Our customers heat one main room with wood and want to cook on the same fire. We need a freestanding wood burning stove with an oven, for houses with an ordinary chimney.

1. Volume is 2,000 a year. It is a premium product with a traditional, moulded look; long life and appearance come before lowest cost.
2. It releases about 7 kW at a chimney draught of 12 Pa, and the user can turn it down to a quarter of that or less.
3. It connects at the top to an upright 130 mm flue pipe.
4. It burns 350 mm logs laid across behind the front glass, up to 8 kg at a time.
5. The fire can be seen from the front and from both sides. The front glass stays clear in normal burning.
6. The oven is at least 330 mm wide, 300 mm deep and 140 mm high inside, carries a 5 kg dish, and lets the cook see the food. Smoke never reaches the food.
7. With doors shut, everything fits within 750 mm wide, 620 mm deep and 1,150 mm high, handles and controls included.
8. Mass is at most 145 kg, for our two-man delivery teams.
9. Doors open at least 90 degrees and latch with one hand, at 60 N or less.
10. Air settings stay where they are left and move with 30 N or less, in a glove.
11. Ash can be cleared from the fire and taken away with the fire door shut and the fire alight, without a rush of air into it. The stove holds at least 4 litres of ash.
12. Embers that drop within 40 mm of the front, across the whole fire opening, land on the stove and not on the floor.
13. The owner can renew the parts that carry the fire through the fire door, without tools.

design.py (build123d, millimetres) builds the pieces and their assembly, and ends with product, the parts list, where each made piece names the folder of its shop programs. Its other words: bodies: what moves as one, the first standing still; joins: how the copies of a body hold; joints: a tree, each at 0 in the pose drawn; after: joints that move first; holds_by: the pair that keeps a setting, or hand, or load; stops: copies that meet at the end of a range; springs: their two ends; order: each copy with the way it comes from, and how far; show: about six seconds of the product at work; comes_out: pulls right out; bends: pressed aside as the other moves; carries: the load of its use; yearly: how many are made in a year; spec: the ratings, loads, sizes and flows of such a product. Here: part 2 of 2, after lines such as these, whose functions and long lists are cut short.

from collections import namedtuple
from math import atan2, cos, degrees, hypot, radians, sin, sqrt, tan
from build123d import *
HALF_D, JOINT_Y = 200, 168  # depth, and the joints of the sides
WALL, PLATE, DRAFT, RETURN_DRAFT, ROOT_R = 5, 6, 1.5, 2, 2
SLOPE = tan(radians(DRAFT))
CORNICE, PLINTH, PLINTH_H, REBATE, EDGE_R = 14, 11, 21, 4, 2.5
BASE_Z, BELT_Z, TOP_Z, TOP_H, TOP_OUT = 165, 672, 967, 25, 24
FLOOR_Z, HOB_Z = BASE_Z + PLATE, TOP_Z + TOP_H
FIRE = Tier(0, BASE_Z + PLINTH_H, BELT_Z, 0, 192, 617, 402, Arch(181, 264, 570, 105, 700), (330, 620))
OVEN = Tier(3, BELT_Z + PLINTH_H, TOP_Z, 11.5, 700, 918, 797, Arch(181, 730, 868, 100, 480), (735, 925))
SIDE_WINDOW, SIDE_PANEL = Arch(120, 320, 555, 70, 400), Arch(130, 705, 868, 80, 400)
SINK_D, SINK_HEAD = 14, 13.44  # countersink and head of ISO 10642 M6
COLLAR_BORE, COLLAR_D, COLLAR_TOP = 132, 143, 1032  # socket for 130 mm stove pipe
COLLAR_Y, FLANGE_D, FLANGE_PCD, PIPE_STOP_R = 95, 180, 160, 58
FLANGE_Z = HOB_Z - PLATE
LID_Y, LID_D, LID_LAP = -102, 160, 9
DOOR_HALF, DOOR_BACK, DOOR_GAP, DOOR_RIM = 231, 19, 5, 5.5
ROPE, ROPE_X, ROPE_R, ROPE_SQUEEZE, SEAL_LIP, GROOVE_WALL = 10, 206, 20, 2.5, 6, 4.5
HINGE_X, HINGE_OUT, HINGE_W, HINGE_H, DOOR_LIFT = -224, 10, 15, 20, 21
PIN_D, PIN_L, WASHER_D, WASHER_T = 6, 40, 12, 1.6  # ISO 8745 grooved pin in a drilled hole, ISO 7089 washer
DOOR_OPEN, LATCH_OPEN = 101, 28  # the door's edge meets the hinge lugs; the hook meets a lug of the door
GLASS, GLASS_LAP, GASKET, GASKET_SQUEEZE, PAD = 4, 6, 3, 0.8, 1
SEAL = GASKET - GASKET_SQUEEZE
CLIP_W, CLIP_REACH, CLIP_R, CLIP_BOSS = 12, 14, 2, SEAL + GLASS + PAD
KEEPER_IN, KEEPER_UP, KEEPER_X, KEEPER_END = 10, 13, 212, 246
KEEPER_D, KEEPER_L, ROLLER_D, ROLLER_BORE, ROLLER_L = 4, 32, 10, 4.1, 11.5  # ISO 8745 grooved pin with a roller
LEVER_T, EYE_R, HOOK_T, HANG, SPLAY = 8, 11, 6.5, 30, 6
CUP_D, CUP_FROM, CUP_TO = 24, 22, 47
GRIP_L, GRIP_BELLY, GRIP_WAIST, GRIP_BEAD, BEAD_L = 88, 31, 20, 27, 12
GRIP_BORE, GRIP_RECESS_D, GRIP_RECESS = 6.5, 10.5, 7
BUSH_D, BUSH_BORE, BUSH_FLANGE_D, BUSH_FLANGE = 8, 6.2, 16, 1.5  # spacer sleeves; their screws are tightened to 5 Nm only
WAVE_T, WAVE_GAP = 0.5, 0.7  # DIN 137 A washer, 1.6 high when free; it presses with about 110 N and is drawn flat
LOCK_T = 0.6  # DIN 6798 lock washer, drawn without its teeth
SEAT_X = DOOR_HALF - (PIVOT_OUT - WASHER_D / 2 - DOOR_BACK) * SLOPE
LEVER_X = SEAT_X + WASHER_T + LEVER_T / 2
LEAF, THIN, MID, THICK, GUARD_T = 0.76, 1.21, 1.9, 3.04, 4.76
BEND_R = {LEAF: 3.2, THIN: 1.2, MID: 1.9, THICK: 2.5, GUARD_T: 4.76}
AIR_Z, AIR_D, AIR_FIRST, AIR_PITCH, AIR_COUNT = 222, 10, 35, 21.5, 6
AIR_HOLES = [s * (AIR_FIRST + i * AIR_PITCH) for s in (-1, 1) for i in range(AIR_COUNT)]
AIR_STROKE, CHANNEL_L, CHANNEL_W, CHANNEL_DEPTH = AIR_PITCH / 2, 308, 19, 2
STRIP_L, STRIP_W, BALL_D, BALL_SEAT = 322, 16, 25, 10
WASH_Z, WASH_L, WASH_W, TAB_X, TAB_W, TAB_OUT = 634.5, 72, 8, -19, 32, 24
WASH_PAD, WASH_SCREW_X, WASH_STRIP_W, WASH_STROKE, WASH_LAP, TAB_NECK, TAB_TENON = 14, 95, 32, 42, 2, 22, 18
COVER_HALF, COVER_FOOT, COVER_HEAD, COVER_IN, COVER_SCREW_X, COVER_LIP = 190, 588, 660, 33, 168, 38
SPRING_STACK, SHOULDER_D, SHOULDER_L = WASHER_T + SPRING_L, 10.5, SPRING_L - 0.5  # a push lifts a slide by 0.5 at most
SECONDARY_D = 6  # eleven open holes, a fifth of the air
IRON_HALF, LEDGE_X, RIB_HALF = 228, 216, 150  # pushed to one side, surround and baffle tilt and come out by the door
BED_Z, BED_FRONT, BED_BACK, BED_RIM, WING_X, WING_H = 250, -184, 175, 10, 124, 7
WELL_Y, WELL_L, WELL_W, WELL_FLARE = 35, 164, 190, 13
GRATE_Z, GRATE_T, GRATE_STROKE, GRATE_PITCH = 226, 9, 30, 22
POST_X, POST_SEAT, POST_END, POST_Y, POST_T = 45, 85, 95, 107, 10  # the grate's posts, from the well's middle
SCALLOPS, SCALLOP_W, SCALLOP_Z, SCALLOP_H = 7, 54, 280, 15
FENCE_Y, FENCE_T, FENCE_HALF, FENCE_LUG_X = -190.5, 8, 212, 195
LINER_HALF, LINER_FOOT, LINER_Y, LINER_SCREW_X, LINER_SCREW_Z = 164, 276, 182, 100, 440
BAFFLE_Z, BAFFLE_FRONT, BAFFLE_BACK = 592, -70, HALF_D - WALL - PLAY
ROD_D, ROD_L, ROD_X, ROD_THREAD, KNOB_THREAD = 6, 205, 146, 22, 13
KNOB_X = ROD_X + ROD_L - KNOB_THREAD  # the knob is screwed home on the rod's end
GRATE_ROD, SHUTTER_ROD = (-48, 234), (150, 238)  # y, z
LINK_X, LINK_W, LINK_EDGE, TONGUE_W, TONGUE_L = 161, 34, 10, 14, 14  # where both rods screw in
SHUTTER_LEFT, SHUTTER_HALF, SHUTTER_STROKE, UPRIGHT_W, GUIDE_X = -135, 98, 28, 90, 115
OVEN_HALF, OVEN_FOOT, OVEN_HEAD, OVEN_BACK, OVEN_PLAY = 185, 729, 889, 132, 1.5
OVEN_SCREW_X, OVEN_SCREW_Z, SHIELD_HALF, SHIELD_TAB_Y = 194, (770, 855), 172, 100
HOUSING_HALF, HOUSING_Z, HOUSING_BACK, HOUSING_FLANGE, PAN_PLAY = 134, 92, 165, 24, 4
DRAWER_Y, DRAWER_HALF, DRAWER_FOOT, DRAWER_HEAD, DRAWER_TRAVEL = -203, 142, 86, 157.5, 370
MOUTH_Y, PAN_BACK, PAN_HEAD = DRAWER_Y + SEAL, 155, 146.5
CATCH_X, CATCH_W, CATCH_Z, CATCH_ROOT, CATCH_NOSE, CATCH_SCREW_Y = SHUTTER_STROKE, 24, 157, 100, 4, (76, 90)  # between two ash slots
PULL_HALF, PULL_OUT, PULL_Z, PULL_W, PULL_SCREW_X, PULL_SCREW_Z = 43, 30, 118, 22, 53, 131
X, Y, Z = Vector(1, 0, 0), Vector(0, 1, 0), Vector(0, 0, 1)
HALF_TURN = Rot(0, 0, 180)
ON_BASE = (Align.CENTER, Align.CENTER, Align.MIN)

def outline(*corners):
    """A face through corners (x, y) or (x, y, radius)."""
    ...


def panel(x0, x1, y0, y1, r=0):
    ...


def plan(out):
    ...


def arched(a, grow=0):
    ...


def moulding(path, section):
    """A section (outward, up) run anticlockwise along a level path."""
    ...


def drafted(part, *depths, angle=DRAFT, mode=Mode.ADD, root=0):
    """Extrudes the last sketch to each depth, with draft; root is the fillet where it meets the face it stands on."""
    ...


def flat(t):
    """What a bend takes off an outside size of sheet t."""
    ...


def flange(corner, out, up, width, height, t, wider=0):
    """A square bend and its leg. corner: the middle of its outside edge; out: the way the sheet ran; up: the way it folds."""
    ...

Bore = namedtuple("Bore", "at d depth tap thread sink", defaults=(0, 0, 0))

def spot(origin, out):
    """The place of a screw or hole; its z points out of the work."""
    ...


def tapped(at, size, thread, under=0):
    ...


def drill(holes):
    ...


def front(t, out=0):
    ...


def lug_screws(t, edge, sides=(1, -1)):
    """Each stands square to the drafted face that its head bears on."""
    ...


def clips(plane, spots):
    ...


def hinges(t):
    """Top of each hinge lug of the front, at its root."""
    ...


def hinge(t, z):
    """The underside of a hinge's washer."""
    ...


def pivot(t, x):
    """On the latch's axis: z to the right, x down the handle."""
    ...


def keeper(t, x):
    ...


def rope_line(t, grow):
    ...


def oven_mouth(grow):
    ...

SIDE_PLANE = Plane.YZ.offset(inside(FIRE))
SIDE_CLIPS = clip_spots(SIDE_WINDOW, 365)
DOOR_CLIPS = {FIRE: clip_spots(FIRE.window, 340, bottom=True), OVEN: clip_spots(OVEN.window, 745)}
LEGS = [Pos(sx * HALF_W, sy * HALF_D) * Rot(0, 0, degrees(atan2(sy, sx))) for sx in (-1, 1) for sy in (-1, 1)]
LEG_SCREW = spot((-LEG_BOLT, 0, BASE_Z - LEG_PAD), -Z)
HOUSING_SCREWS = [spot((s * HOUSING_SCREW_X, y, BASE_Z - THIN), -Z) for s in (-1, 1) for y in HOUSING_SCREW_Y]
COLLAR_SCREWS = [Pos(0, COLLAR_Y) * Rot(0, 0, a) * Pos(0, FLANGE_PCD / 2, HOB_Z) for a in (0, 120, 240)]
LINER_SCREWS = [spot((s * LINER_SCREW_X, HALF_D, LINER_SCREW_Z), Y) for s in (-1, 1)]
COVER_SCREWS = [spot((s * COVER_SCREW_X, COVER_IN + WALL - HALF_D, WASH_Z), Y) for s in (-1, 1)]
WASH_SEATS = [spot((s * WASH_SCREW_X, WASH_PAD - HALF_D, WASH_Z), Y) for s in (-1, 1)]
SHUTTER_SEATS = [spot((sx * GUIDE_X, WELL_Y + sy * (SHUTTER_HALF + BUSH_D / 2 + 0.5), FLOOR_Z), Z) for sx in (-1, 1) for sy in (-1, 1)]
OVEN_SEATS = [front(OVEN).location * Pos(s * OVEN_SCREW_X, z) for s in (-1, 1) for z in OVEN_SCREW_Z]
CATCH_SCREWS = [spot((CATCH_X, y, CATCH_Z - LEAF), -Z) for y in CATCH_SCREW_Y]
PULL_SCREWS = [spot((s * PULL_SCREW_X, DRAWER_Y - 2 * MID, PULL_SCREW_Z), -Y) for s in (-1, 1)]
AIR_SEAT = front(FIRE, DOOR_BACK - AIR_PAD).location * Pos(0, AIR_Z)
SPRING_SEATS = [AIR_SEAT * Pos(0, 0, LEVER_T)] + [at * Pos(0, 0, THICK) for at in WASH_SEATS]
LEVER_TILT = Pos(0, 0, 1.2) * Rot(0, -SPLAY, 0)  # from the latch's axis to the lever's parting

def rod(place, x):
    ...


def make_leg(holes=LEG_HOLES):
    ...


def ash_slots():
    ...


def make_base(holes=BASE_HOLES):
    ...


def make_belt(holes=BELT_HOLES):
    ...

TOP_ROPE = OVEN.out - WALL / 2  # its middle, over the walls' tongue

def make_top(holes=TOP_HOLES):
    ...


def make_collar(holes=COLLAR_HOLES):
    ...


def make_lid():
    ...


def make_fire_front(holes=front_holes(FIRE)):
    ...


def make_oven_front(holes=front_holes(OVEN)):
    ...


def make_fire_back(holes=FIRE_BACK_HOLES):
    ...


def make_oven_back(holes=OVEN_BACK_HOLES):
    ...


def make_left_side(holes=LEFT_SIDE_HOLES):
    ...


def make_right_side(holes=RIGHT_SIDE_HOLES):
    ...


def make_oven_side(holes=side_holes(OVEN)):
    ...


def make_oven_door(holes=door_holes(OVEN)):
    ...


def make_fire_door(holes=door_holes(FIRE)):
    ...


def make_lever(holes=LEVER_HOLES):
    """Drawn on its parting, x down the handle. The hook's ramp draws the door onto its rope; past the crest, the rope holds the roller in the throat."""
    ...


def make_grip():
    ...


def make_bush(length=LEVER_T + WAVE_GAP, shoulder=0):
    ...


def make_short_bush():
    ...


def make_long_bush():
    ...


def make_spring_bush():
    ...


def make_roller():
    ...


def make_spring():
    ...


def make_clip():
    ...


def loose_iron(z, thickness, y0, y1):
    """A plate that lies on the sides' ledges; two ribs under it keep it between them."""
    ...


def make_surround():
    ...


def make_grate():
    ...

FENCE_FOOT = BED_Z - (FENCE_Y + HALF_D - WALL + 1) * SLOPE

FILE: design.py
def make_fuel_guard():
    """Stands on the front's ledge, its ends behind the jambs."""
    half, r = SCALLOPS * SCALLOP_W / 2, (SCALLOP_W ** 2 / 4 + SCALLOP_H ** 2) / (2 * SCALLOP_H)
    with BuildPart() as p:
        with BuildSketch(Plane.XZ.offset(-FENCE_Y)):
            with Locations((0, SCALLOP_Z + SCALLOP_H - r)), GridLocations(SCALLOP_W, 0, SCALLOPS, 1):
                Circle(r)
            add(panel(-half, half, SCALLOP_Z - 1, BELT_Z), mode=Mode.INTERSECT)
            add(panel(-FENCE_HALF, FENCE_HALF, FENCE_FOOT, SCALLOP_Z - 1, 3))
        drafted(p, FENCE_T / 2, -FENCE_T / 2)
        with BuildSketch(Plane.XZ.offset(FENCE_T / 2 - FENCE_Y)):  # three lugs; the outer two keep it between the jambs
            with Locations((0, BED_Z + 8)), GridLocations(FENCE_LUG_X, 0, 3, 1):
                RectangleRounded(10, 13, 1.5)
        drafted(p, WALL)
    return p.part


LINER_HOLES = [tapped(at, 6, 13, WALL) for at in LINER_SCREWS] + [Bore(spot((28 * i, LINER_Y - WALL, BAFFLE_Z - 22), -Y), SECONDARY_D, WALL + 1) for i in range(-5, 6)]


def make_liner(holes=LINER_HOLES):
    parting, edge = Plane.XZ.offset(-LINER_Y), panel(-LINER_HALF, LINER_HALF, LINER_FOOT, BAFFLE_Z - REBATE - 2, 10)
    with BuildPart() as p:
        with BuildSketch(parting):
            add(edge)
        drafted(p, WALL)
        fillet(p.faces().sort_by(Axis.Y)[0].edges(), EDGE_R)
        with BuildSketch(parting):  # the rim closes the air duct against the back
            add(edge)
            offset(amount=-WALL - 0.5, mode=Mode.SUBTRACT)
            with Locations((-LINER_SCREW_X, LINER_SCREW_Z), (LINER_SCREW_X, LINER_SCREW_Z)):
                Circle(9)
        drafted(p, LINER_Y - HALF_D + WALL, root=ROOT_R)
        drill(holes)
    return p.part


def make_baffle():
    with BuildPart() as p:
        add(loose_iron(BAFFLE_Z, WALL, BAFFLE_FRONT, BAFFLE_BACK))
        with BuildSketch(Plane((0, (BAFFLE_FRONT + BAFFLE_BACK) / 2, BAFFLE_Z + WALL))):
            with GridLocations(0, 115, 1, 3):
                SlotOverall(2 * IRON_HALF - 70, WALL)
        drafted(p, 8, angle=3, root=ROOT_R)
    return p.part


COVER_HOLES = [Bore(at, 6.6, WALL + 1) for at in COVER_SCREWS]


def make_airwash_cover(holes=COVER_HOLES):
    parting, edge = front(FIRE, -COVER_IN), panel(-COVER_HALF, COVER_HALF, COVER_FOOT, COVER_HEAD, 8)
    with BuildPart() as p:
        with BuildSketch(parting):
            add(edge)
        drafted(p, -WALL)
        with BuildSketch(parting):
            add(edge)
            add(panel(PLATE - COVER_HALF, COVER_HALF - PLATE, COVER_FOOT - 10, COVER_HEAD - PLATE), mode=Mode.SUBTRACT)
        drafted(p, COVER_IN - WALL - 0.5)
        with BuildSketch(parting):  # the lip reaches into the door's opening and lays the air on the glass
            add(edge)
            add(panel(-COVER_HALF, COVER_HALF, COVER_FOOT + PLATE, COVER_HEAD), mode=Mode.SUBTRACT)
        drafted(p, COVER_LIP)
        drill(holes)
    return p.part


# ---------------------------------------------------------------- sheet and rod

def make_primary_slide():
    with BuildPart() as p:
        with BuildSketch():
            RectangleRounded(STRIP_L, STRIP_W, 3)
            with Locations(*[(x, 0) for x in AIR_HOLES]):
                Circle(AIR_D / 2, mode=Mode.SUBTRACT)
            Circle(3.1, mode=Mode.SUBTRACT)
        extrude(amount=MID)
    return p.part


def make_knob_plate():
    with BuildPart() as p:
        with BuildSketch():
            add(outline((-35, 0, 7), (0, -15, 35), (35, 0, 7), (0, 15, 35)))
            Circle(3.1, mode=Mode.SUBTRACT)
        extrude(amount=MID)
    return p.part


def make_airwash_slide():
    """A strip whose window leaves the slot of the front at the end of the stroke."""
    end = WASH_L / 2 + WASH_LAP
    with BuildPart() as p:
        with BuildSketch(Plane((0, WASH_PAD - HALF_D, WASH_Z), x_dir=X, z_dir=-Y)):
            add(panel(-WASH_SCREW_X - WASH_STROKE - 12, WASH_SCREW_X + 12, -WASH_STRIP_W / 2, WASH_STRIP_W / 2, 3))
            add(panel(end - WASH_STROKE, end, -WASH_W / 2 - 1, WASH_W / 2 + 1, 2), mode=Mode.SUBTRACT)
            with Locations((TAB_X, 0)):
                Rectangle(TAB_TENON + 0.4, THICK + 0.4, mode=Mode.SUBTRACT)
            with Locations(*[(at.position.X - WASH_STROKE / 2, 0) for at in WASH_SEATS]):
                SlotOverall(WASH_STROKE + BUSH_D, BUSH_D + 0.5, mode=Mode.SUBTRACT)
        extrude(amount=-THICK)
    return p.part


def make_airwash_tab():
    """Its tenon is welded into the strip from behind."""
    right = [(TAB_W / 2, -TAB_OUT, 6), (TAB_W / 2, -2, 1), (TAB_NECK / 2, -2), (TAB_NECK / 2, WASH_PAD), (TAB_TENON / 2, WASH_PAD), (TAB_TENON / 2, WASH_PAD + THICK)]
    with BuildPart() as p:
        with BuildSketch(Plane((TAB_X, -HALF_D, WASH_Z - THICK / 2))):
            add(outline(*right, *[(-x, *rest) for x, *rest in right[::-1]]))
        extrude(amount=THICK)
    return p.part


SHUTTER_HOLES, LINK_HOLES = ([tapped(rod(place, LINK_X), 6, THICK + 2)] for place in (SHUTTER_ROD, GRATE_ROD))


def make_shutter(holes=SHUTTER_HOLES):
    """Four flanged bushes guide its edges and hold it down; its two lugs stop on the grate's posts."""
    (y, z), back = SHUTTER_ROD, WELL_Y + SHUTTER_HALF
    with BuildPart() as p:
        with BuildSketch(Plane.XY.offset(FLOOR_Z)):
            add(outline((SHUTTER_LEFT, WELL_Y - SHUTTER_HALF, 4), (LINK_X - flat(THICK), WELL_Y - SHUTTER_HALF, 4), (LINK_X - flat(THICK), back), (SHUTTER_LEFT, back, 4)))
            add(panel(SHUTTER_STROKE - POST_X, POST_X, WELL_Y - POST_Y - POST_T / 2, WELL_Y + POST_Y + POST_T / 2, 2))
            add(ash_slots(), mode=Mode.SUBTRACT)
        extrude(amount=THICK)
        flange((LINK_X, back - UPRIGHT_W / 2, FLOOR_Z), X, Z, UPRIGHT_W, z + LINK_EDGE - 1 - FLOOR_Z, THICK)
        with BuildSketch(Plane.YZ.offset(LINK_X)):  # the arm reaches back to the rod
            add(outline((back, FLOOR_Z + 20), (y + LINK_EDGE, z - LINK_EDGE, 5), (y + LINK_EDGE, z + LINK_EDGE - 1, 5), (back, z + LINK_EDGE - 1)))
        extrude(amount=-THICK)
        drill(holes)
    return p.part

def make_connector(holes=LINK_HOLES):
    """Its tongue hooks into the grate's eye; the surround above keeps it there."""
    y, z = GRATE_ROD
    with BuildPart() as p:
        with BuildSketch(Plane.YZ.offset(LINK_X)):
            add(panel(y - LINK_W / 2, y + LINK_W / 2, GRATE_Z, z + LINK_EDGE, 2))
            add(panel(y - TONGUE_W / 2, y + TONGUE_W / 2, GRATE_Z - TONGUE_L, z, 3))
        extrude(amount=-THICK)
        drill(holes)
    return p.part


def make_rod():
    with BuildPart() as p:
        Cylinder(ROD_D / 2, ROD_L, align=ON_BASE)
        chamfer(p.edges().filter_by(GeomType.CIRCLE), 0.5)
    return p.part


def make_oven_guard():
    with BuildPart() as p:
        with BuildSketch():
            RectangleRounded(2 * SHIELD_HALF, 2 * (HALF_D - 9), 5)
        extrude(amount=GUARD_T)
        for s in (-1, 1):  # tabs that carry the back of the oven
            flange((s * (SHIELD_HALF + flat(GUARD_T)), SHIELD_TAB_Y, 0), X * s, Z, 40, OVEN_FOOT - BELT_Z - PLATE, GUARD_T)
    return p.part


def punch(places, d):
    """Round holes through sheet."""
    with Locations(*places):
        Cylinder(d / 2, 20, mode=Mode.SUBTRACT)


OVEN_FACE = -HALF_D - OVEN.out - SEAL


def make_oven_shell():
    """Floor and walls."""
    k = flat(THIN)
    with BuildPart() as p:
        with BuildSketch(Plane.XY.offset(OVEN_FOOT)):
            add(panel(k - OVEN_HALF, OVEN_HALF - k, OVEN_FACE, OVEN_BACK))
        extrude(amount=THIN)
        for s in (-1, 1):
            flange((s * OVEN_HALF, (OVEN_FACE + OVEN_BACK) / 2, OVEN_FOOT), X * s, Z, OVEN_BACK - OVEN_FACE, OVEN_HEAD - OVEN_FOOT, THIN)
    return p.part


def make_oven_roof():
    """Roof and back, seam welded between the walls."""
    half = OVEN_HALF - THIN
    with BuildPart() as p:
        with BuildSketch(Plane.XY.offset(OVEN_HEAD)):
            add(panel(-half, half, OVEN_FACE, OVEN_BACK - flat(THIN)))
        extrude(amount=-THIN)
        flange((0, OVEN_BACK, OVEN_HEAD), Y, -Z, 2 * half, OVEN_HEAD - OVEN_FOOT - THIN, THIN)
        fillet(p.edges().filter_by(Axis.Y).group_by(Axis.Z)[0], BEND_R[THIN])
    return p.part


def oven_ring(grow, thickness):
    with BuildPart() as p:
        with BuildSketch(front(OVEN, SEAL)):
            add(rope_line(OVEN, -SEAL_LIP / 2 - 2))
            add(oven_mouth(grow), mode=Mode.SUBTRACT)
        extrude(amount=thickness)
        punch(OVEN_SEATS, 5.5)
    return p.part


def make_oven_frame():
    """Seam welded round the oven's mouth; it presses the gasket that keeps smoke out."""
    return oven_ring(-THIN, MID)


def tray(half, y0, y1, z0, z1, end_z, ends):
    """A floor with its sides and these ends (1 the back, -1 the front) folded up."""
    k, close = flat(THIN), BEND_R[THIN] - 0.2
    y0, y1 = y0 + k * (-1 in ends), y1 - k
    with BuildPart() as p:
        with BuildSketch(Plane.XY.offset(z0)):
            add(panel(k - half, half - k, y0, y1))
        extrude(amount=THIN)
        for s in (-1, 1):
            flange((s * half, (y0 + y1) / 2, z0), X * s, Z, y1 - y0, z1 - z0, THIN)
            with BuildSketch(Plane.YZ.offset(s * half)):  # the sides lap the ends
                add(panel(y0 - k * (-1 in ends), y1 + k, z0 + k, z1))
            extrude(amount=-s * THIN)
        for s in ends:
            flange((0, y1 + k if s > 0 else y0 - k, z0), Y * s, Z, 2 * (half - k), end_z - z0, THIN, wider=close)
    return p.part


def make_housing():
    """Its corners are welded, and its flanges and back are bedded in cement."""
    k = flat(THIN)
    with BuildPart() as p:
        add(tray(HOUSING_HALF, MOUTH_Y, HOUSING_BACK, HOUSING_Z, BASE_Z - k, BASE_Z, (1,)))
        for s in (-1, 1):
            flange((s * (HOUSING_HALF - THIN), (MOUTH_Y + HOUSING_BACK) / 2, BASE_Z), Z, X * s, HOUSING_BACK - MOUTH_Y, HOUSING_FLANGE, THIN)
        punch(HOUSING_SCREWS, 6.6)
    return p.part


def make_ash_pan():
    with BuildPart() as p:
        add(tray(HOUSING_HALF - PAN_PLAY, DRAWER_Y, PAN_BACK, HOUSING_Z + THIN, PAN_HEAD, PAN_HEAD, (1, -1)))
        punch(PULL_SCREWS, 5.5)
    return p.part


def make_catch():
    """A leaf spring: its nose drops in front of the pan's back wall, and its flank keeps the drawer on its gasket."""
    nose = Vector(PAN_BACK - THIN - CATCH_NOSE, PAN_HEAD - CATCH_NOSE + LEAF / sqrt(2))
    line = Wire.make_polygon([(CATCH_SCREW_Y[0] - 8, CATCH_Z - LEAF / 2), (CATCH_ROOT, CATCH_Z - LEAF / 2), nose, nose + (X + Y) * 2 * CATCH_NOSE], close=False)
    line = line.fillet_2d(BEND_R[LEAF] + LEAF / 2, line.vertices().sort_by(Axis.X)[1:-1])
    with BuildPart() as p:
        add(Plane.YZ.offset(CATCH_X) * moulding(line, panel(-LEAF / 2, LEAF / 2, -CATCH_W / 2, CATCH_W / 2)))
        punch(CATCH_SCREWS, 5.5)
    return p.part


def make_drawer_front():
    with BuildPart() as p:
        with BuildSketch(Plane.XZ.offset(-DRAWER_Y)):
            add(outline((3 - DRAWER_HALF, DRAWER_FOOT, 10), (DRAWER_HALF - 3, DRAWER_FOOT, 10), (DRAWER_HALF + 2, DRAWER_HEAD, 2), (-DRAWER_HALF - 2, DRAWER_HEAD, 2)))
        extrude(amount=MID)
        punch(PULL_SCREWS, 5.5)
    return p.part


def make_pull():
    k, y0 = flat(MID), DRAWER_Y - MID
    ear_w, z0, z1 = 14, PULL_Z - PULL_W / 2, PULL_Z + PULL_W / 2
    with BuildPart() as p:
        with BuildSketch(Plane.XZ.offset(PULL_OUT - y0)):  # the bar, with three finger hollows in each edge
            add(panel(k - PULL_HALF, PULL_HALF - k, z0, z1))
            with Locations((0, PULL_Z)), GridLocations(24, PULL_W + 2 * 22.5, 3, 2):
                Circle(25, mode=Mode.SUBTRACT)
        extrude(amount=-MID)
        for s in (-1, 1):
            flange((s * PULL_HALF, y0 - PULL_OUT, PULL_Z), X * s, Y, PULL_W, k + 1, MID)
            with BuildSketch(Plane.YZ.offset(s * PULL_HALF)):
                add(outline((y0 - PULL_OUT + k + 1, z0), (y0 - k, PULL_SCREW_Z - ear_w / 2), (y0 - k, PULL_SCREW_Z + ear_w / 2), (y0 - PULL_OUT + k + 1, z1)))
            extrude(amount=-s * MID)
            flange((s * (PULL_HALF - MID), y0, PULL_SCREW_Z), Y, X * s, ear_w, PULL_SCREW_X + 7 - PULL_HALF + MID, MID)
        with Locations(*PULL_SCREWS):
            Cylinder(2.75, 3 * MID, mode=Mode.SUBTRACT)
    return p.part


# ---------------------------------------------------------------- bought parts

def turned(*corners):
    """A round part from its half section (radius, height)."""
    with BuildPart() as p:
        with BuildSketch(Plane.XZ):
            add(outline(*corners))
        revolve(axis=Axis.Z)
    return p.part


def make_screw(d, length, head_d, head_h, head, key=0):
    r, R = d / 2, head_d / 2
    heads = {"sunk": [(r, r - R), (R, 0), (0, 0)], "cap": [(r, 0), (R, 0), (R, head_h, 0.5), (0, head_h)], "hexagon": [(r, 0), (0, 0)],
             "flange": [(r, 0), (R, 0), (R, 1.1), (0, 3)], "round": [(r, 0), (R, 0), (R, head_h, 0.7 * head_h), (0, head_h)]}
    with BuildPart() as p:
        add(turned((0, -length), (r - 0.6, -length), (r, 0.6 - length), *heads[head]))
        outside = head in ("hexagon", "flange")
        with BuildSketch(Plane.XY.offset(head_h)):
            if outside or key:
                RegularPolygon((key or head_d) / 2, 6, major_radius=False)
            else:
                Rectangle(d, 1)
                Rectangle(1, d)
        extrude(amount=-head_h if outside else -2, mode=Mode.ADD if outside else Mode.SUBTRACT)
    return p.part


def make_nut(d, flats, height):
    with BuildPart() as p:
        with BuildSketch():
            RegularPolygon(flats / 2, 6, major_radius=False)
            Circle(d / 2, mode=Mode.SUBTRACT)
        extrude(amount=height)
    return p.part


def make_washer(bore, d, t):
    return turned((bore / 2, 0), (d / 2, 0), (d / 2, t), (bore / 2, t))


def make_pin(d, length):
    # Three taper grooves raise ridges on the half that sits in the iron; drawn smooth
    r, c = d / 2, d / 10
    return turned((0, 0), (r - c, 0), (r, c), (r, length - c), (r - c, length), (0, length))


def make_rod_knob():
    # Its brass insert is drawn in one with it
    return turned((3, 0), (10, 0, 1), (10.5, 15, 2), (15, 15, 2), (15, 27, 4), (0, 28), (0, KNOB_THREAD), (3, KNOB_THREAD))


def make_ball_knob():
    # Its steel insert is drawn in one with it
    with BuildPart() as p:
        with Locations((0, 0, BALL_SEAT)):
            Sphere(BALL_D / 2)
        split(bisect_by=Plane.XY)
        Cylinder(3, 11, align=ON_BASE, mode=Mode.SUBTRACT)
    return p.part


def make_pane(a):
    with BuildPart() as p:
        with BuildSketch(Plane.XY.offset(-SEAL)):
            add(arched(a, GLASS_LAP))
        extrude(amount=-GLASS)
    return p.part


def make_pane_gasket(a):
    """Drawn at its free thickness."""
    with BuildPart() as p:
        with BuildSketch(Plane.XY.offset(GASKET_SQUEEZE)):
            add(arched(a, GLASS_LAP))
            add(arched(a, 0.5), mode=Mode.SUBTRACT)
        extrude(amount=-GASKET)
    return p.part


def make_pad():
    with BuildPart() as p:
        with BuildSketch():
            add(panel(CLIP_REACH - GLASS_LAP, CLIP_REACH, -CLIP_W / 2, CLIP_W / 2))
        extrude(amount=-PAD)
    return p.part


def make_rope(line):
    # Square braid with butted ends, drawn as a closed ring of its free thickness
    with BuildPart() as p:
        with BuildSketch():
            add(line(ROPE / 2))
            add(line(-ROPE / 2), mode=Mode.SUBTRACT)
        extrude(amount=-ROPE)
        fillet(p.edges().filter_by(Plane.XY), 2)
    return p.part


def make_drawer_gasket():
    """Drawn at its free thickness; it meets the housing's edges and the base's rib."""
    with BuildPart() as p:
        with BuildSketch(Plane.XZ.offset(-DRAWER_Y)):
            add(panel(PAN_PLAY - DRAWER_HALF, DRAWER_HALF - PAN_PLAY, DRAWER_FOOT + 1, DRAWER_HEAD, 8))
            add(panel(PAN_PLAY - HOUSING_HALF, HOUSING_HALF - PAN_PLAY, HOUSING_Z + THIN, PAN_HEAD), mode=Mode.SUBTRACT)
        extrude(amount=-GASKET)
    return p.part


def make_oven_gasket():
    """Drawn at its free thickness."""
    return oven_ring(OVEN_PLAY + 0.5, -GASKET)


def make_flue_gasket():
    """Drawn at its free thickness."""
    with BuildPart() as p:
        with BuildSketch(Plane((0, COLLAR_Y, FLANGE_Z))):
            Circle(FLANGE_D / 2)
            Circle(COLLAR_BORE / 2, mode=Mode.SUBTRACT)
        extrude(amount=-GASKET)
        punch(COLLAR_SCREWS, 7)
    return p.part


# ---------------------------------------------------------------- assembly

def up(z):
    return Pos(0, 0, z)


if __name__ == "__main__":
    here, tiers, rods = Location(), (FIRE, OVEN), (GRATE_ROD, SHUTTER_ROD)
    sides = [turn * SIDE_PLANE.location for turn in (here, HALF_TURN)]
    all_clips = [at for t in tiers for at in clips(front(t, DOOR_BACK), DOOR_CLIPS[t])] + [turn * at for turn in (here, HALF_TURN) for at in clips(SIDE_PLANE, SIDE_CLIPS)]
    body_screws = [at for t in tiers for edge in ("foot", "back", "front", "head") for at in lug_screws(t, edge)]
    levers = [pivot(t, LEVER_X) * LEVER_TILT for t in tiers]
    grips = [at * spot((CUP_TO, 0, 0), X) for at in levers]
    bush_seats = [pivot(t, SEAT_X + WASHER_T) for t in tiers]
    bush_l, short_l, long_l, spring_l = (t + room + BUSH_FLANGE for room in (WAVE_GAP, SPRING_STACK) for t in (LEVER_T, THICK))
    leg, oven_side, lever, grip, clip, pad = make_leg(), make_oven_side(), make_lever(), make_grip(), make_clip(), make_pad()
    bush, short_bush, spring_bush, spring, roller = make_bush(), make_short_bush(), make_spring_bush(), make_spring(), make_roller()
    hinge_pin, keeper_pin, spring_seat = make_pin(PIN_D, PIN_L), make_pin(KEEPER_D, KEEPER_L), make_washer(8.4, 16, WASHER_T)
    side_pane, side_gasket, steel_rod, knob = make_pane(SIDE_WINDOW), make_pane_gasket(SIDE_WINDOW), make_rod(), make_rod_knob()
    body_screw, leg_screw, plate_screw = make_screw(6, 20, 14.2, 6.6, "flange", 10), make_screw(8, 20, 13, 5.3, "hexagon"), make_screw(6, 16, 10, 4, "hexagon")
    clip_screw, pan_screw, grip_screw = make_screw(5, 8, 9.5, 3.7, "round"), make_screw(5, 12, 9.5, 3.7, "round"), make_screw(6, 90, 10, 6, "cap", 5)
    pivot_screw, slide_screw = make_screw(6, 20, 10.5, 3.3, "round", 4), make_screw(6, 12, 10.5, 3.3, "round", 4)
    collar_screw, lock_washer = make_screw(6, 16, SINK_HEAD, 0, "sunk", 4), make_washer(5.3, 10, LOCK_T)
    washer, wave, rod_nut, pull_nut = make_washer(6.4, WASHER_D, WASHER_T), make_washer(8.4, 16, WAVE_T), make_nut(6, 10, 5.2), make_nut(5, 8, 4.7)
    assembly = Compound(children=[
        here * make_base(),  # Base-1
        *[at * leg for at in LEGS],  # Leg
        here * make_fire_front(),  # Fire front-1
        HALF_TURN * make_fire_back(),  # Fire back-1
        here * make_right_side(),  # Right side-1
        HALF_TURN * make_left_side(),  # Left side-1
        here * make_belt(),  # Belt-1
        here * make_oven_front(),  # Oven front-1
        HALF_TURN * make_oven_back(),  # Oven back-1
        *[at * oven_side for at in (here, HALF_TURN)],  # Oven side
        here * make_top(),  # Top-1
        up(HOB_Z - PLATE) * make_rope(lambda grow: plan(TOP_ROPE + grow)),  # Top rope-1
        here * make_collar(),  # Collar-1
        here * make_flue_gasket(),  # Flue gasket-1
        Pos(0, LID_Y, HOB_Z - PLATE) * make_lid(),  # Lid-1
        here * make_surround(),  # Surround-1
        here * make_grate(),  # Grate-1
        here * make_connector(),  # Connector-1
        here * make_shutter(),  # Shutter-1
        *[rod(place, ROD_X) * steel_rod for place in rods],  # Rod
        *[rod(place, KNOB_X) * knob for place in rods],  # Rod knob
        *[rod(place, LINK_X - THICK) * Rot(180, 0, 0) * rod_nut for place in rods],  # Rod nut
        here * make_fuel_guard(),  # Fuel guard-1
        here * make_liner(),  # Liner-1
        here * make_baffle(),  # Baffle-1
        here * make_airwash_cover(),  # Airwash cover-1
        here * make_airwash_slide(),  # Airwash slide-1
        here * make_airwash_tab(),  # Airwash tab-1
        up(BELT_Z + PLATE) * make_oven_guard(),  # Oven guard-1
        here * make_oven_shell(),  # Oven shell-1
        here * make_oven_roof(),  # Oven roof-1
        here * make_oven_frame(),  # Oven frame-1
        here * make_oven_gasket(),  # Oven gasket-1
        here * make_housing(),  # Drawer housing-1
        here * make_ash_pan(),  # Ash pan-1
        here * make_drawer_front(),  # Drawer front-1
        here * make_drawer_gasket(),  # Drawer gasket-1
        here * make_catch(),  # Drawer catch-1
        here * make_pull(),  # Drawer pull-1
        here * make_fire_door(),  # Fire door-1
        here * make_oven_door(),  # Oven door-1
        front(FIRE, DOOR_BACK).location * make_rope(lambda grow: rope_line(FIRE, grow)),  # Fire rope-1
        front(OVEN, DOOR_BACK).location * make_rope(lambda grow: rope_line(OVEN, grow)),  # Oven rope-1
        front(FIRE, DOOR_BACK).location * make_pane(FIRE.window),  # Fire pane-1
        front(OVEN, DOOR_BACK).location * make_pane(OVEN.window),  # Oven pane-1
        front(FIRE, DOOR_BACK).location * make_pane_gasket(FIRE.window),  # Fire pane gasket-1
        front(OVEN, DOOR_BACK).location * make_pane_gasket(OVEN.window),  # Oven pane gasket-1
        *[at * side_pane for at in sides],  # Side pane
        *[at * side_gasket for at in sides],  # Side pane gasket
        *[at * clip for at in all_clips],  # Clip
        *[at * pad for at in all_clips],  # Clip pad
        *[at * clip_screw for at in [a * up(THIN) for a in all_clips] + CATCH_SCREWS],  # Small screw
        *[at * lever for at in levers],  # Lever
        *[at * grip for at in grips],  # Grip
        *[at * up(GRIP_L - GRIP_RECESS) * grip_screw for at in grips],  # Grip screw
        *[hinge(t, z) * up(-HINGE_H) * hinge_pin for t in tiers for z in hinges(t)],  # Hinge pin
        *[keeper(t, KEEPER_END - KEEPER_L) * keeper_pin for t in tiers],  # Keeper pin
        *[keeper(t, LEVER_X - ROLLER_L / 2) * roller for t in tiers],  # Roller
        *[at * washer for at in [hinge(t, z) for t in tiers for z in hinges(t)] + [pivot(t, SEAT_X) for t in tiers]],  # Washer
        *[at * bush for at in bush_seats],  # Bush
        *[at * short_bush for at in SHUTTER_SEATS],  # Short bush
        AIR_SEAT * make_long_bush(),  # Long bush-1
        *[at * spring_bush for at in WASH_SEATS],  # Spring bush
        *[at * spring_seat for at in SPRING_SEATS],  # Spring seat
        *[at * up(WASHER_T) * spring for at in SPRING_SEATS],  # Spring
        *[at * up(LEVER_T) * wave for at in bush_seats],  # Wave washer

        *[at * pivot_screw for at in [b * up(bush_l) for b in bush_seats] + [b * up(spring_l) for b in WASH_SEATS]],  # Pivot screw
        *[at * up(short_l) * slide_screw for at in SHUTTER_SEATS],  # Slide screw
        AIR_SEAT * up(-MID) * Rot(180, 0, 0) * make_screw(6, 30, 10.5, 3.3, "round", 4),  # Knob screw-1
        AIR_SEAT * up(-MID) * make_primary_slide(),  # Primary slide-1
        AIR_SEAT * up(long_l) * make_knob_plate(),  # Knob plate-1
        AIR_SEAT * up(long_l + MID) * make_ball_knob(),  # Ball knob-1
        *[at * body_screw for at in body_screws],  # Body screw
        *[at * up((SINK_HEAD - SINK_D) / 2) * collar_screw for at in COLLAR_SCREWS],  # Collar screw
        *[at * LEG_SCREW * leg_screw for at in LEGS],  # Leg screw
        *[at * plate_screw for at in HOUSING_SCREWS + LINER_SCREWS + COVER_SCREWS],  # Plate screw
        *[at * lock_washer for at in PULL_SCREWS],  # Lock washer
        *[at * pan_screw for at in [a * up(LOCK_T) for a in PULL_SCREWS] + [a * up(SEAL + MID) for a in OVEN_SEATS]],  # Pan screw
        *[at * up(-2 * MID - THIN) * Rot(180, 0, 0) * pull_nut for at in PULL_SCREWS],  # Pull nut
    ])


def names(piece, *numbers):
    return [f"{piece}-{n}" for n in numbers]


def put(copies, way, travel=40, **more):
    return {"put": [copies] if isinstance(copies, str) else copies, "from": list(way), "travel": travel, **more}


def glaze(pane, n, numbers, way):
    return [put(f"{pane} gasket-{n}", way), put(f"{pane}-{n}", way), *[put(names(piece, *numbers), way) for piece in ("Clip pad", "Clip", "Small screw")]]


def screw_up(first, back, out=(Z * 560,)):
    """Four body screws, each side's brought in through the open middle."""
    return [{"put": names("Body screw", n, n + 1), "path": [list(back - X * s * SLOPE * back.length), [-60 * s, 0, 0], *map(list, out)]} for n, s in ((first, 1), (first + 2, -1))]


def hinge_axis(t):
    return {"at": list(hinge(t, t.door_foot).position), "axis": [0, 0, -1]}


def latch_axis(t):
    return {"at": list(pivot(t, LEVER_X).position), "axis": [-1, 0, 0]}


def fit_pins(n):
    pins = (2 * n - 1, 2 * n)
    return [put(f"Roller-{n}", -Y), put(f"Keeper pin-{n}", -X, KEEPER_L + 4), put(names("Hinge pin", *pins), -Z, PIN_L + 2), put(names("Washer", *pins), Z, DOOR_LIFT)]


def hang_door(t, name, n):
    return [{"put": [f"@{name} door"], "turn": {**hinge_axis(t), "angle": 90}, "path": [[0, 0, DOOR_LIFT - 1], [0, -100, 0]]},
            {"group": f"{name} handle", "steps": [{"put": [f"Lever-{n}"]}, put(f"Grip-{n}", HANDLE_WAY), put(f"Grip screw-{n}", HANDLE_WAY, 100)]},
            {"put": [f"@{name} handle"], "turn": {**latch_axis(t), "angle": LATCH_OPEN - 0.5}, "path": [[0, -26, 6.5], [60, 0, 0]]}, put(f"Washer-{4 + n}", -Y),
            put(f"Wave washer-{n}", X), put(f"Bush-{n}", X), put(f"Pivot screw-{n}", X)]


def door_body(name, n, numbers):
    return [f"{name} {piece}-1" for piece in ("door", "rope", "pane", "pane gasket")] + [f"Washer-{4 + n}", f"Wave washer-{n}", f"Bush-{n}", f"Pivot screw-{n}"] + [
        copy for piece in ("Clip", "Clip pad", "Small screw") for copy in names(piece, *numbers)]


def made(material, finish, *pieces):
    return {name: {"folder": name.lower().replace(" ", "_"), "material": material, "finish": finish} for name in pieces}


def thread(male, a, b):
    return {"male": male, "d": 6, "pitch": 1, "from": list(a), "to": list(b)}


HANDLE_WAY = Plane(pivot(FIRE, 0) * LEVER_TILT).x_dir
AIR_INLET, FLUE_OUTLET = (front(FIRE, DOOR_BACK).location * Pos(AIR_FIRST, AIR_Z)).position, Vector(0, COLLAR_Y, COLLAR_TOP - 5)
PAINT, DOORS = "#3c3c3f paint", ((FIRE, "Fire", 1), (OVEN, "Oven", 2))
PANES = (("Fire pane", 1, "Fire door-1"), ("Oven pane", 1, "Oven door-1"), ("Side pane", 1, "Right side-1"), ("Side pane", 2, "Left side-1"))
FIRE_CLIPS, OVEN_CLIPS = range(1, 6), range(6, 10)
FIBRE = {"material": "glass fibre felt", "finish": "#2a2a2a fabric"}
CERAMIC = {"material": "glass", "finish": "smoked glass"}  # glass ceramic for 750 C, with a faint tint
pieces = {
    **made("cast iron", PAINT, "Base", "Leg", "Fire front", "Fire back", "Right side", "Left side", "Belt", "Oven front", "Oven back", "Oven side", "Top", "Collar", "Lid",
           "Fire door", "Oven door", "Surround", "Fuel guard", "Liner", "Baffle", "Airwash cover"),
    **made("ductile iron", PAINT, "Grate", "Lever"),
    **made("steel DC01", PAINT, "Connector", "Shutter", "Airwash slide", "Airwash tab", "Primary slide", "Knob plate", "Drawer housing", "Ash pan", "Drawer front", "Drawer pull"),
    **made("steel DC01", "black enamel", "Oven shell", "Oven roof", "Oven frame"),
    **made("mild steel S235", PAINT, "Oven guard"),
    **made("stainless steel 304", "stainless steel", "Clip", "Spring"),
    **made("stainless spring steel 301", "stainless steel", "Drawer catch"),
    **made("alloy steel 42CrMo4", "nickel steel", "Rod"),  # tempered bright bar: a knock on the knob would bend a soft rod
    **made("free-cutting steel 11SMnPb30", "blackened steel", "Bush", "Short bush", "Long bush", "Spring bush", "Roller"),
    **made("beech", "#dc9c38 varnish", "Grip"),
    "Fire pane": {"bought": "glass ceramic pane 374 x 318 x 4, cut to outline", **CERAMIC},
    "Oven pane": {"bought": "glass ceramic pane 374 x 150 x 4, cut to outline", **CERAMIC},
    "Side pane": {"bought": "glass ceramic pane 252 x 247 x 4, cut to outline", **CERAMIC},
    **{name: {"bought": "glass fibre stove tape 6 x 3, 550 C", **FIBRE} for name in ("Fire pane gasket", "Oven pane gasket", "Side pane gasket")},
    **{name: {"bought": "square glass fibre stove rope 10 mm, 550 C", **FIBRE} for name in ("Fire rope", "Oven rope", "Top rope")},
    "Clip pad": {"bought": "glass fibre stove tape 12 x 1, 550 C", **FIBRE},
    "Flue gasket": {"bought": "glass fibre gasket for a 130 mm flue collar, 550 C", **FIBRE},
    "Oven gasket": {"bought": "glass fibre gasket 402 x 187 x 3, cut to outline, 550 C", **FIBRE},
    "Drawer gasket": {"bought": "glass fibre gasket 276 x 70 x 3, cut to outline, 550 C", **FIBRE},
    "Body screw": {"bought": "hexagon flange screw DIN 6921 M6x20", "material": "steel", "finish": "blackened steel", "threads": [thread(True, Z * 0, Z * -20)]},
    "Rod knob": {"bought": "phenolic mushroom knob 30 mm, M6", "material": "bakelite", "finish": "black plastic", "threads": [thread(False, Z * 0, Z * KNOB_THREAD)]},
    "Ball knob": {"bought": "black glazed porcelain ball knob 25 mm, M6 insert", "material": "ceramic", "finish": "black enamel", "threads": [thread(False, Z * 0, Z * BALL_SEAT)]},
    **{name: {"bought": size, "finish": "blackened steel"} for name, size in {
        "Knob screw": "ISO7380 M6x30", "Collar screw": "ISO10642 M6x16", "Leg screw": "ISO4017 M8x20", "Plate screw": "ISO4017 M6x16", "Small screw": "ISO7045 M5x8",
        "Pan screw": "ISO7045 M5x12", "Pivot screw": "ISO7380 M6x20", "Slide screw": "ISO7380 M6x12", "Rod nut": "ISO4032 M6", "Pull nut": "ISO4032 M5", "Washer": "ISO7089 M6",
        "Spring seat": "ISO7089 M8"}.items()},
    "Grip screw": {"bought": "ISO4762 M6x90", "finish": "zinc steel"}, "Wave washer": {"bought": "DIN137 M8", "finish": "stainless steel"},
    "Lock washer": {"bought": "serrated lock washer DIN 6798 A, M5", "material": "spring steel", "finish": "blackened steel"},
    **{name: {"bought": f"half-length taper grooved pin ISO 8745, {d} x {length}, hardened and tempered", "material": "steel", "finish": "steel"}
       for name, d, length in (("Hinge pin", PIN_D, PIN_L), ("Keeper pin", KEEPER_D, KEEPER_L))},
}
pieces["Drawer catch"]["flexible"] = True
pieces["Rod"]["threads"] = [thread(True, Z * 0, Z * ROD_THREAD), thread(True, Z * (ROD_L - ROD_THREAD), Z * ROD_L)]
for name, place in (("Connector", GRATE_ROD), ("Shutter", SHUTTER_ROD)):
    pieces[name]["threads"] = [thread(False, (LINK_X, *place), (LINK_X - THICK, *place))]

product = {
    "name": "Cast iron wood stove with oven",
    "yearly": 2000,
    "pieces": pieces,
    "bodies": {
        "frame": ["Base-1"],
        "fire door": door_body("Fire", 1, FIRE_CLIPS),
        "oven door": door_body("Oven", 2, OVEN_CLIPS),
        **{f"{name.lower()} handle": [f"Lever-{n}", f"Grip-{n}", f"Grip screw-{n}"] for t, name, n in DOORS},
        **{f"{name.lower()} roller": [f"Roller-{n}"] for t, name, n in DOORS},
        "primary slide": ["Primary slide-1", "Knob plate-1", "Ball knob-1", "Long bush-1", "Spring seat-1", "Spring-1", "Knob screw-1"],
        "airwash slide": ["Airwash slide-1", "Airwash tab-1"],
        "grate": ["Grate-1", "Connector-1", "Rod-1", "Rod nut-1", "Rod knob-1"],
        "shutter": ["Shutter-1", "Rod-2", "Rod nut-2", "Rod knob-2"],
        "drawer": ["Ash pan-1", "Drawer front-1", "Drawer gasket-1", "Drawer pull-1", "Lock washer-1", "Lock washer-2", "Pan screw-1", "Pan screw-2", "Pull nut-1", "Pull nut-2"],
    },
    "joins": [
        # The laps, grooves and rebates between the cast plates are filled with stove cement, which is not drawn
        ["Oven roof-1", "Oven shell-1", "weld"], ["Oven frame-1", "Oven shell-1", "weld"], ["Oven frame-1", "Oven roof-1", "weld"],  # TIG seams, enamelled afterwards
        ["Airwash tab-1", "Airwash slide-1", "weld"],
        # Grip, pivot and slide screws and the knobs go in with high-temperature thread locker, which is not listed
        *[[pin, f"{name} front-1", "press"] for t, name, n in DOORS for pin in (f"Keeper pin-{n}", *names("Hinge pin", 2 * n - 1, 2 * n))],
        # Ropes and the drawer's gasket are bedded in silicate rope cement, for 1100 C
        *[[f"{name} rope-1", f"{name} door-1", "glue"] for t, name, n in DOORS], ["Top rope-1", "Top-1", "glue"], ["Drawer gasket-1", "Drawer front-1", "glue"],
        # The tape is self-adhesive on the glass and is bedded on the iron in rope cement; it shears as the iron grows, and the clips carry the pane
        *[[f"{pane} gasket-{n}", other, "glue"] for pane, n, iron in PANES for other in (f"{pane}-{n}", iron)],
        *[[f"Clip pad-{n}", f"Clip-{n}", "glue"] for n in range(1, 18)],  # self-adhesive; the clips hold the glass
        *[[iron, side, "rests"] for iron in ("Baffle-1", "Surround-1") for side in ("Left side-1", "Right side-1")],
        ["Connector-1", "Grate-1", "rests"], ["Fuel guard-1", "Fire front-1", "rests"], ["Oven guard-1", "Belt-1", "rests"], ["Lid-1", "Top-1", "rests"],
    ],
    "joints": [
        *[joint for t, name, n in DOORS for low in [name.lower()] for joint in (
            # An open door lifts off its pins; a latched one is captive
            {"name": f"{low} door", "type": "hinge", "on": "frame", "moves": f"{low} door", **hinge_axis(t), "range": [0, DOOR_OPEN], "after": {f"{low} latch": LATCH_OPEN}},
            {"name": f"{low} roller", "type": "hinge", "on": "frame", "moves": f"{low} roller", "at": list(keeper(t, LEVER_X).position), "axis": [1, 0, 0]},
            {"name": f"{low} latch", "type": "hinge", "on": f"{low} door", "moves": f"{low} handle", **latch_axis(t), "range": [0, LATCH_OPEN], "holds_by": [f"Wave washer-{n}", f"Lever-{n}"]})],
        # The rollers run on graphite paste. The slides run dry, get hot, and are set with a glove
        {"name": "primary air", "type": "slide", "on": "fire door", "moves": "primary slide", "at": list(AIR_SEAT.position), "axis": [1, 0, 0], "range": [0, AIR_STROKE],
         "holds_by": ["Spring seat-1", "Fire door-1"]},
        {"name": "airwash", "type": "slide", "on": "frame", "moves": "airwash slide", "at": [0, WASH_PAD - HALF_D, WASH_Z], "axis": [1, 0, 0], "range": [0, WASH_STROKE],
         "holds_by": ["Spring seat-2", "Airwash slide-1"]},
        {"name": "grate", "type": "slide", "on": "frame", "moves": "grate", "at": [0, WELL_Y, GRATE_Z], "axis": [-1, 0, 0], "range": [0, GRATE_STROKE]},
        {"name": "shutter", "type": "slide", "on": "frame", "moves": "shutter", "at": [0, WELL_Y, FLOOR_Z], "axis": [-1, 0, 0], "range": [0, SHUTTER_STROKE]},
        {"name": "drawer", "type": "slide", "on": "frame", "moves": "drawer", "at": [0, 0, HOUSING_Z], "axis": [0, -1, 0], "range": [0, DRAWER_TRAVEL], "comes_out": True,
         "holds_by": ["Drawer catch-1", "Ash pan-1"]},
    ],
    "stops": [
        *[{"joint": f"{name.lower()} {joint}", "at": at, "between": pair} for t, name, n in DOORS for joint, at, pair in (
            ("door", 0, [f"{name} rope-1", f"{name} front-1"]), ("door", DOOR_OPEN, [f"{name} door-1", f"{name} front-1"]),
            ("latch", 0, [f"Lever-{n}", f"Roller-{n}"]), ("latch", LATCH_OPEN, [f"Lever-{n}", f"{name} door-1"]))],
        *[{"joint": joint, "at": at, "between": pair} for joint, stroke, pair in (
            ("primary air", AIR_STROKE, ["Long bush-1", "Fire door-1"]), ("airwash", WASH_STROKE, ["Airwash slide-1", "Spring bush-1"]),
            ("grate", GRATE_STROKE, ["Grate-1", "Base-1"]), ("shutter", SHUTTER_STROKE, ["Shutter-1", "Base-1"])) for at in (0, stroke)],
        {"joint": "drawer", "at": 0, "between": ["Drawer gasket-1", "Drawer housing-1"]},
    ],
    "springs": [{"copy": f"Spring-{n}", "from": [body, list((at * up(WASHER_T)).position)], "to": [body, list((at * up(SPRING_STACK)).position)]}
                for n, (body, at) in enumerate(zip(("primary slide", "frame", "frame"), SPRING_SEATS), 1)],
    "bends": [["Drawer catch-1", "Ash pan-1"]],
    "order": [
        {"put": ["Base-1"]}, put(names("Leg", 1, 2, 3, 4), -Z), put(names("Leg screw", 1, 2, 3, 4), -Z, 24),
        put("Drawer catch-1", -Z), put(names("Small screw", 18, 19), -Z), put("Drawer housing-1", -Z), put(names("Plate screw", 1, 2, 3, 4), -Z, 20),
        {"group": "right side", "steps": [{"put": ["Right side-1"]}, *glaze("Side pane", 1, range(10, 14), -X)]}, put("@right side", Z),
        {"group": "left side", "steps": [{"put": ["Left side-1"]}, *glaze("Side pane", 2, range(14, 18), X)]}, put("@left side", Z), *screw_up(1, Z * 30),
        {"group": "airwash", "steps": [{"put": ["Airwash slide-1"]}, put("Airwash tab-1", -Y)]},
        {"group": "front", "steps": [{"put": ["Fire front-1"]}, *fit_pins(1), put("@airwash", Y, 60), put(names("Spring seat", 2, 3), Y), put(names("Spring", 2, 3), Y),
                                     put(names("Spring bush", 1, 2), Y), put(names("Pivot screw", 3, 4), Y), put("Airwash cover-1", Y), put(names("Plate screw", 7, 8), Y)]},
        {"put": ["@front"], "path": [[0, 0, REBATE + 1], [0, -60, 0]]}, *screw_up(9, Y * 30),
        put("Shutter-1", Z, 520), put(names("Short bush", 1, 2, 3, 4), Z), put(names("Slide screw", 1, 2, 3, 4), Z), put("Grate-1", Z, 460), put("Connector-1", Z),
        put(names("Rod", 1, 2), X, ROD_L), put(names("Rod nut", 1, 2), -X, 15), put(names("Rod knob", 1, 2), X), put("Fuel guard-1", Y, 420), put("Surround-1", Y, 420), put("Baffle-1", Y, 420),
        {"group": "back", "steps": [{"put": ["Fire back-1"]}, put("Liner-1", -Y), put(names("Plate screw", 5, 6), Y)]},
        {"put": ["@back"], "path": [[0, 0, REBATE + 1], [0, 60, 0]]}, *screw_up(5, -Y * 30, [-Y * 250, Z * 560]),
        put("Belt-1", Z), *screw_up(13, -Z * 30), put("Oven guard-1", Z), put(names("Oven side", 1, 2), Z), *screw_up(17, Z * 60),
        {"put": ["Oven back-1"], "path": [[0, 0, REBATE + 1], [0, 60, 0]]}, *screw_up(21, -Y * 30),
        {"group": "oven front", "steps": [{"put": ["Oven front-1"]}, *fit_pins(2)]},
        {"put": ["@oven front"], "path": [[0, 0, REBATE + 1], [0, -60, 0]]}, *screw_up(25, Y * 30),
        {"group": "top", "steps": [{"put": ["Top-1"]}, put("Top rope-1", -Z)]},
        put("@top", Z), *screw_up(29, -Z * 120, [-Y * 400]), put("Flue gasket-1", Z), put("Collar-1", Z), put(names("Collar screw", 1, 2, 3), Z), put("Lid-1", Z),
        {"group": "oven box", "steps": [{"put": ["Oven shell-1"]}, put("Oven roof-1", Z, 180), put("Oven frame-1", -Y)]},
        put("Oven gasket-1", -Y), put("@oven box", -Y, 360), put(names("Pan screw", 3, 4, 5, 6), -Y),
        {"group": "Fire door", "steps": [{"put": ["Fire door-1"]}, put("Fire rope-1", Y), *glaze("Fire pane", 1, FIRE_CLIPS, Y), put("Primary slide-1", Y), put("Spring seat-1", -Y),
                                         put("Spring-1", -Y), put("Long bush-1", -Y), put("Knob screw-1", Y), put("Knob plate-1", -Y), put("Ball knob-1", -Y)]},
        *hang_door(FIRE, "Fire", 1),
        {"group": "Oven door", "steps": [{"put": ["Oven door-1"]}, put("Oven rope-1", Y), *glaze("Oven pane", 1, OVEN_CLIPS, Y)]},
        *hang_door(OVEN, "Oven", 2),
        {"group": "drawer", "steps": [{"put": ["Ash pan-1"]}, put("Drawer gasket-1", -Y), put("Drawer front-1", -Y), put("Drawer pull-1", -Y), put(names("Lock washer", 1, 2), -Y),
                                      put(names("Pan screw", 1, 2), -Y), put(names("Pull nut", 1, 2), Y)]},
        put("@drawer", -Y, DRAWER_TRAVEL + 10),
    ],
    "carries": [{"on": ["Top-1"], "newtons": 150}, {"on": ["Oven shell-1"], "newtons": 50}, {"on": ["Surround-1"], "newtons": 80}],  # a full pot, a roast, the logs
    "spec": {
        "size": [660, 550, COLLAR_TOP],
        "flows": [  # with the secondary air, 16 cm2 of inlets: about 8 kW at a draught of 12 Pa, and under 2 kW with both slides shut
            {"of": "air", "in": list(AIR_INLET), "out": list(FLUE_OUTLET), "open": {"primary air": 0}, "shut": {"primary air": AIR_STROKE}, "bore": 8},
            {"of": "air", "in": [WASH_L / 4, 1 - HALF_D, WASH_Z], "out": list(FLUE_OUTLET), "open": {"airwash": 0}, "shut": {"airwash": WASH_STROKE}, "bore": 6},
        ],
    },
    "show": [
        {"move": {"fire latch": LATCH_OPEN, "oven latch": LATCH_OPEN}, "seconds": 0.6},
        {"move": {"fire door": 90, "oven door": 80}, "seconds": 1.3},
        {"move": {"grate": GRATE_STROKE}, "seconds": 0.4}, {"move": {"grate": 0}, "seconds": 0.4},
        {"move": {"fire door": 0, "oven door": 0}, "seconds": 1.2},
        {"move": {"fire latch": 0, "oven latch": 0}, "seconds": 0.5},
        {"move": {"primary air": AIR_STROKE, "airwash": WASH_STROKE, "shutter": SHUTTER_STROKE}, "seconds": 0.7},
        {"move": {"drawer": 220}, "seconds": 1},
    ],
}
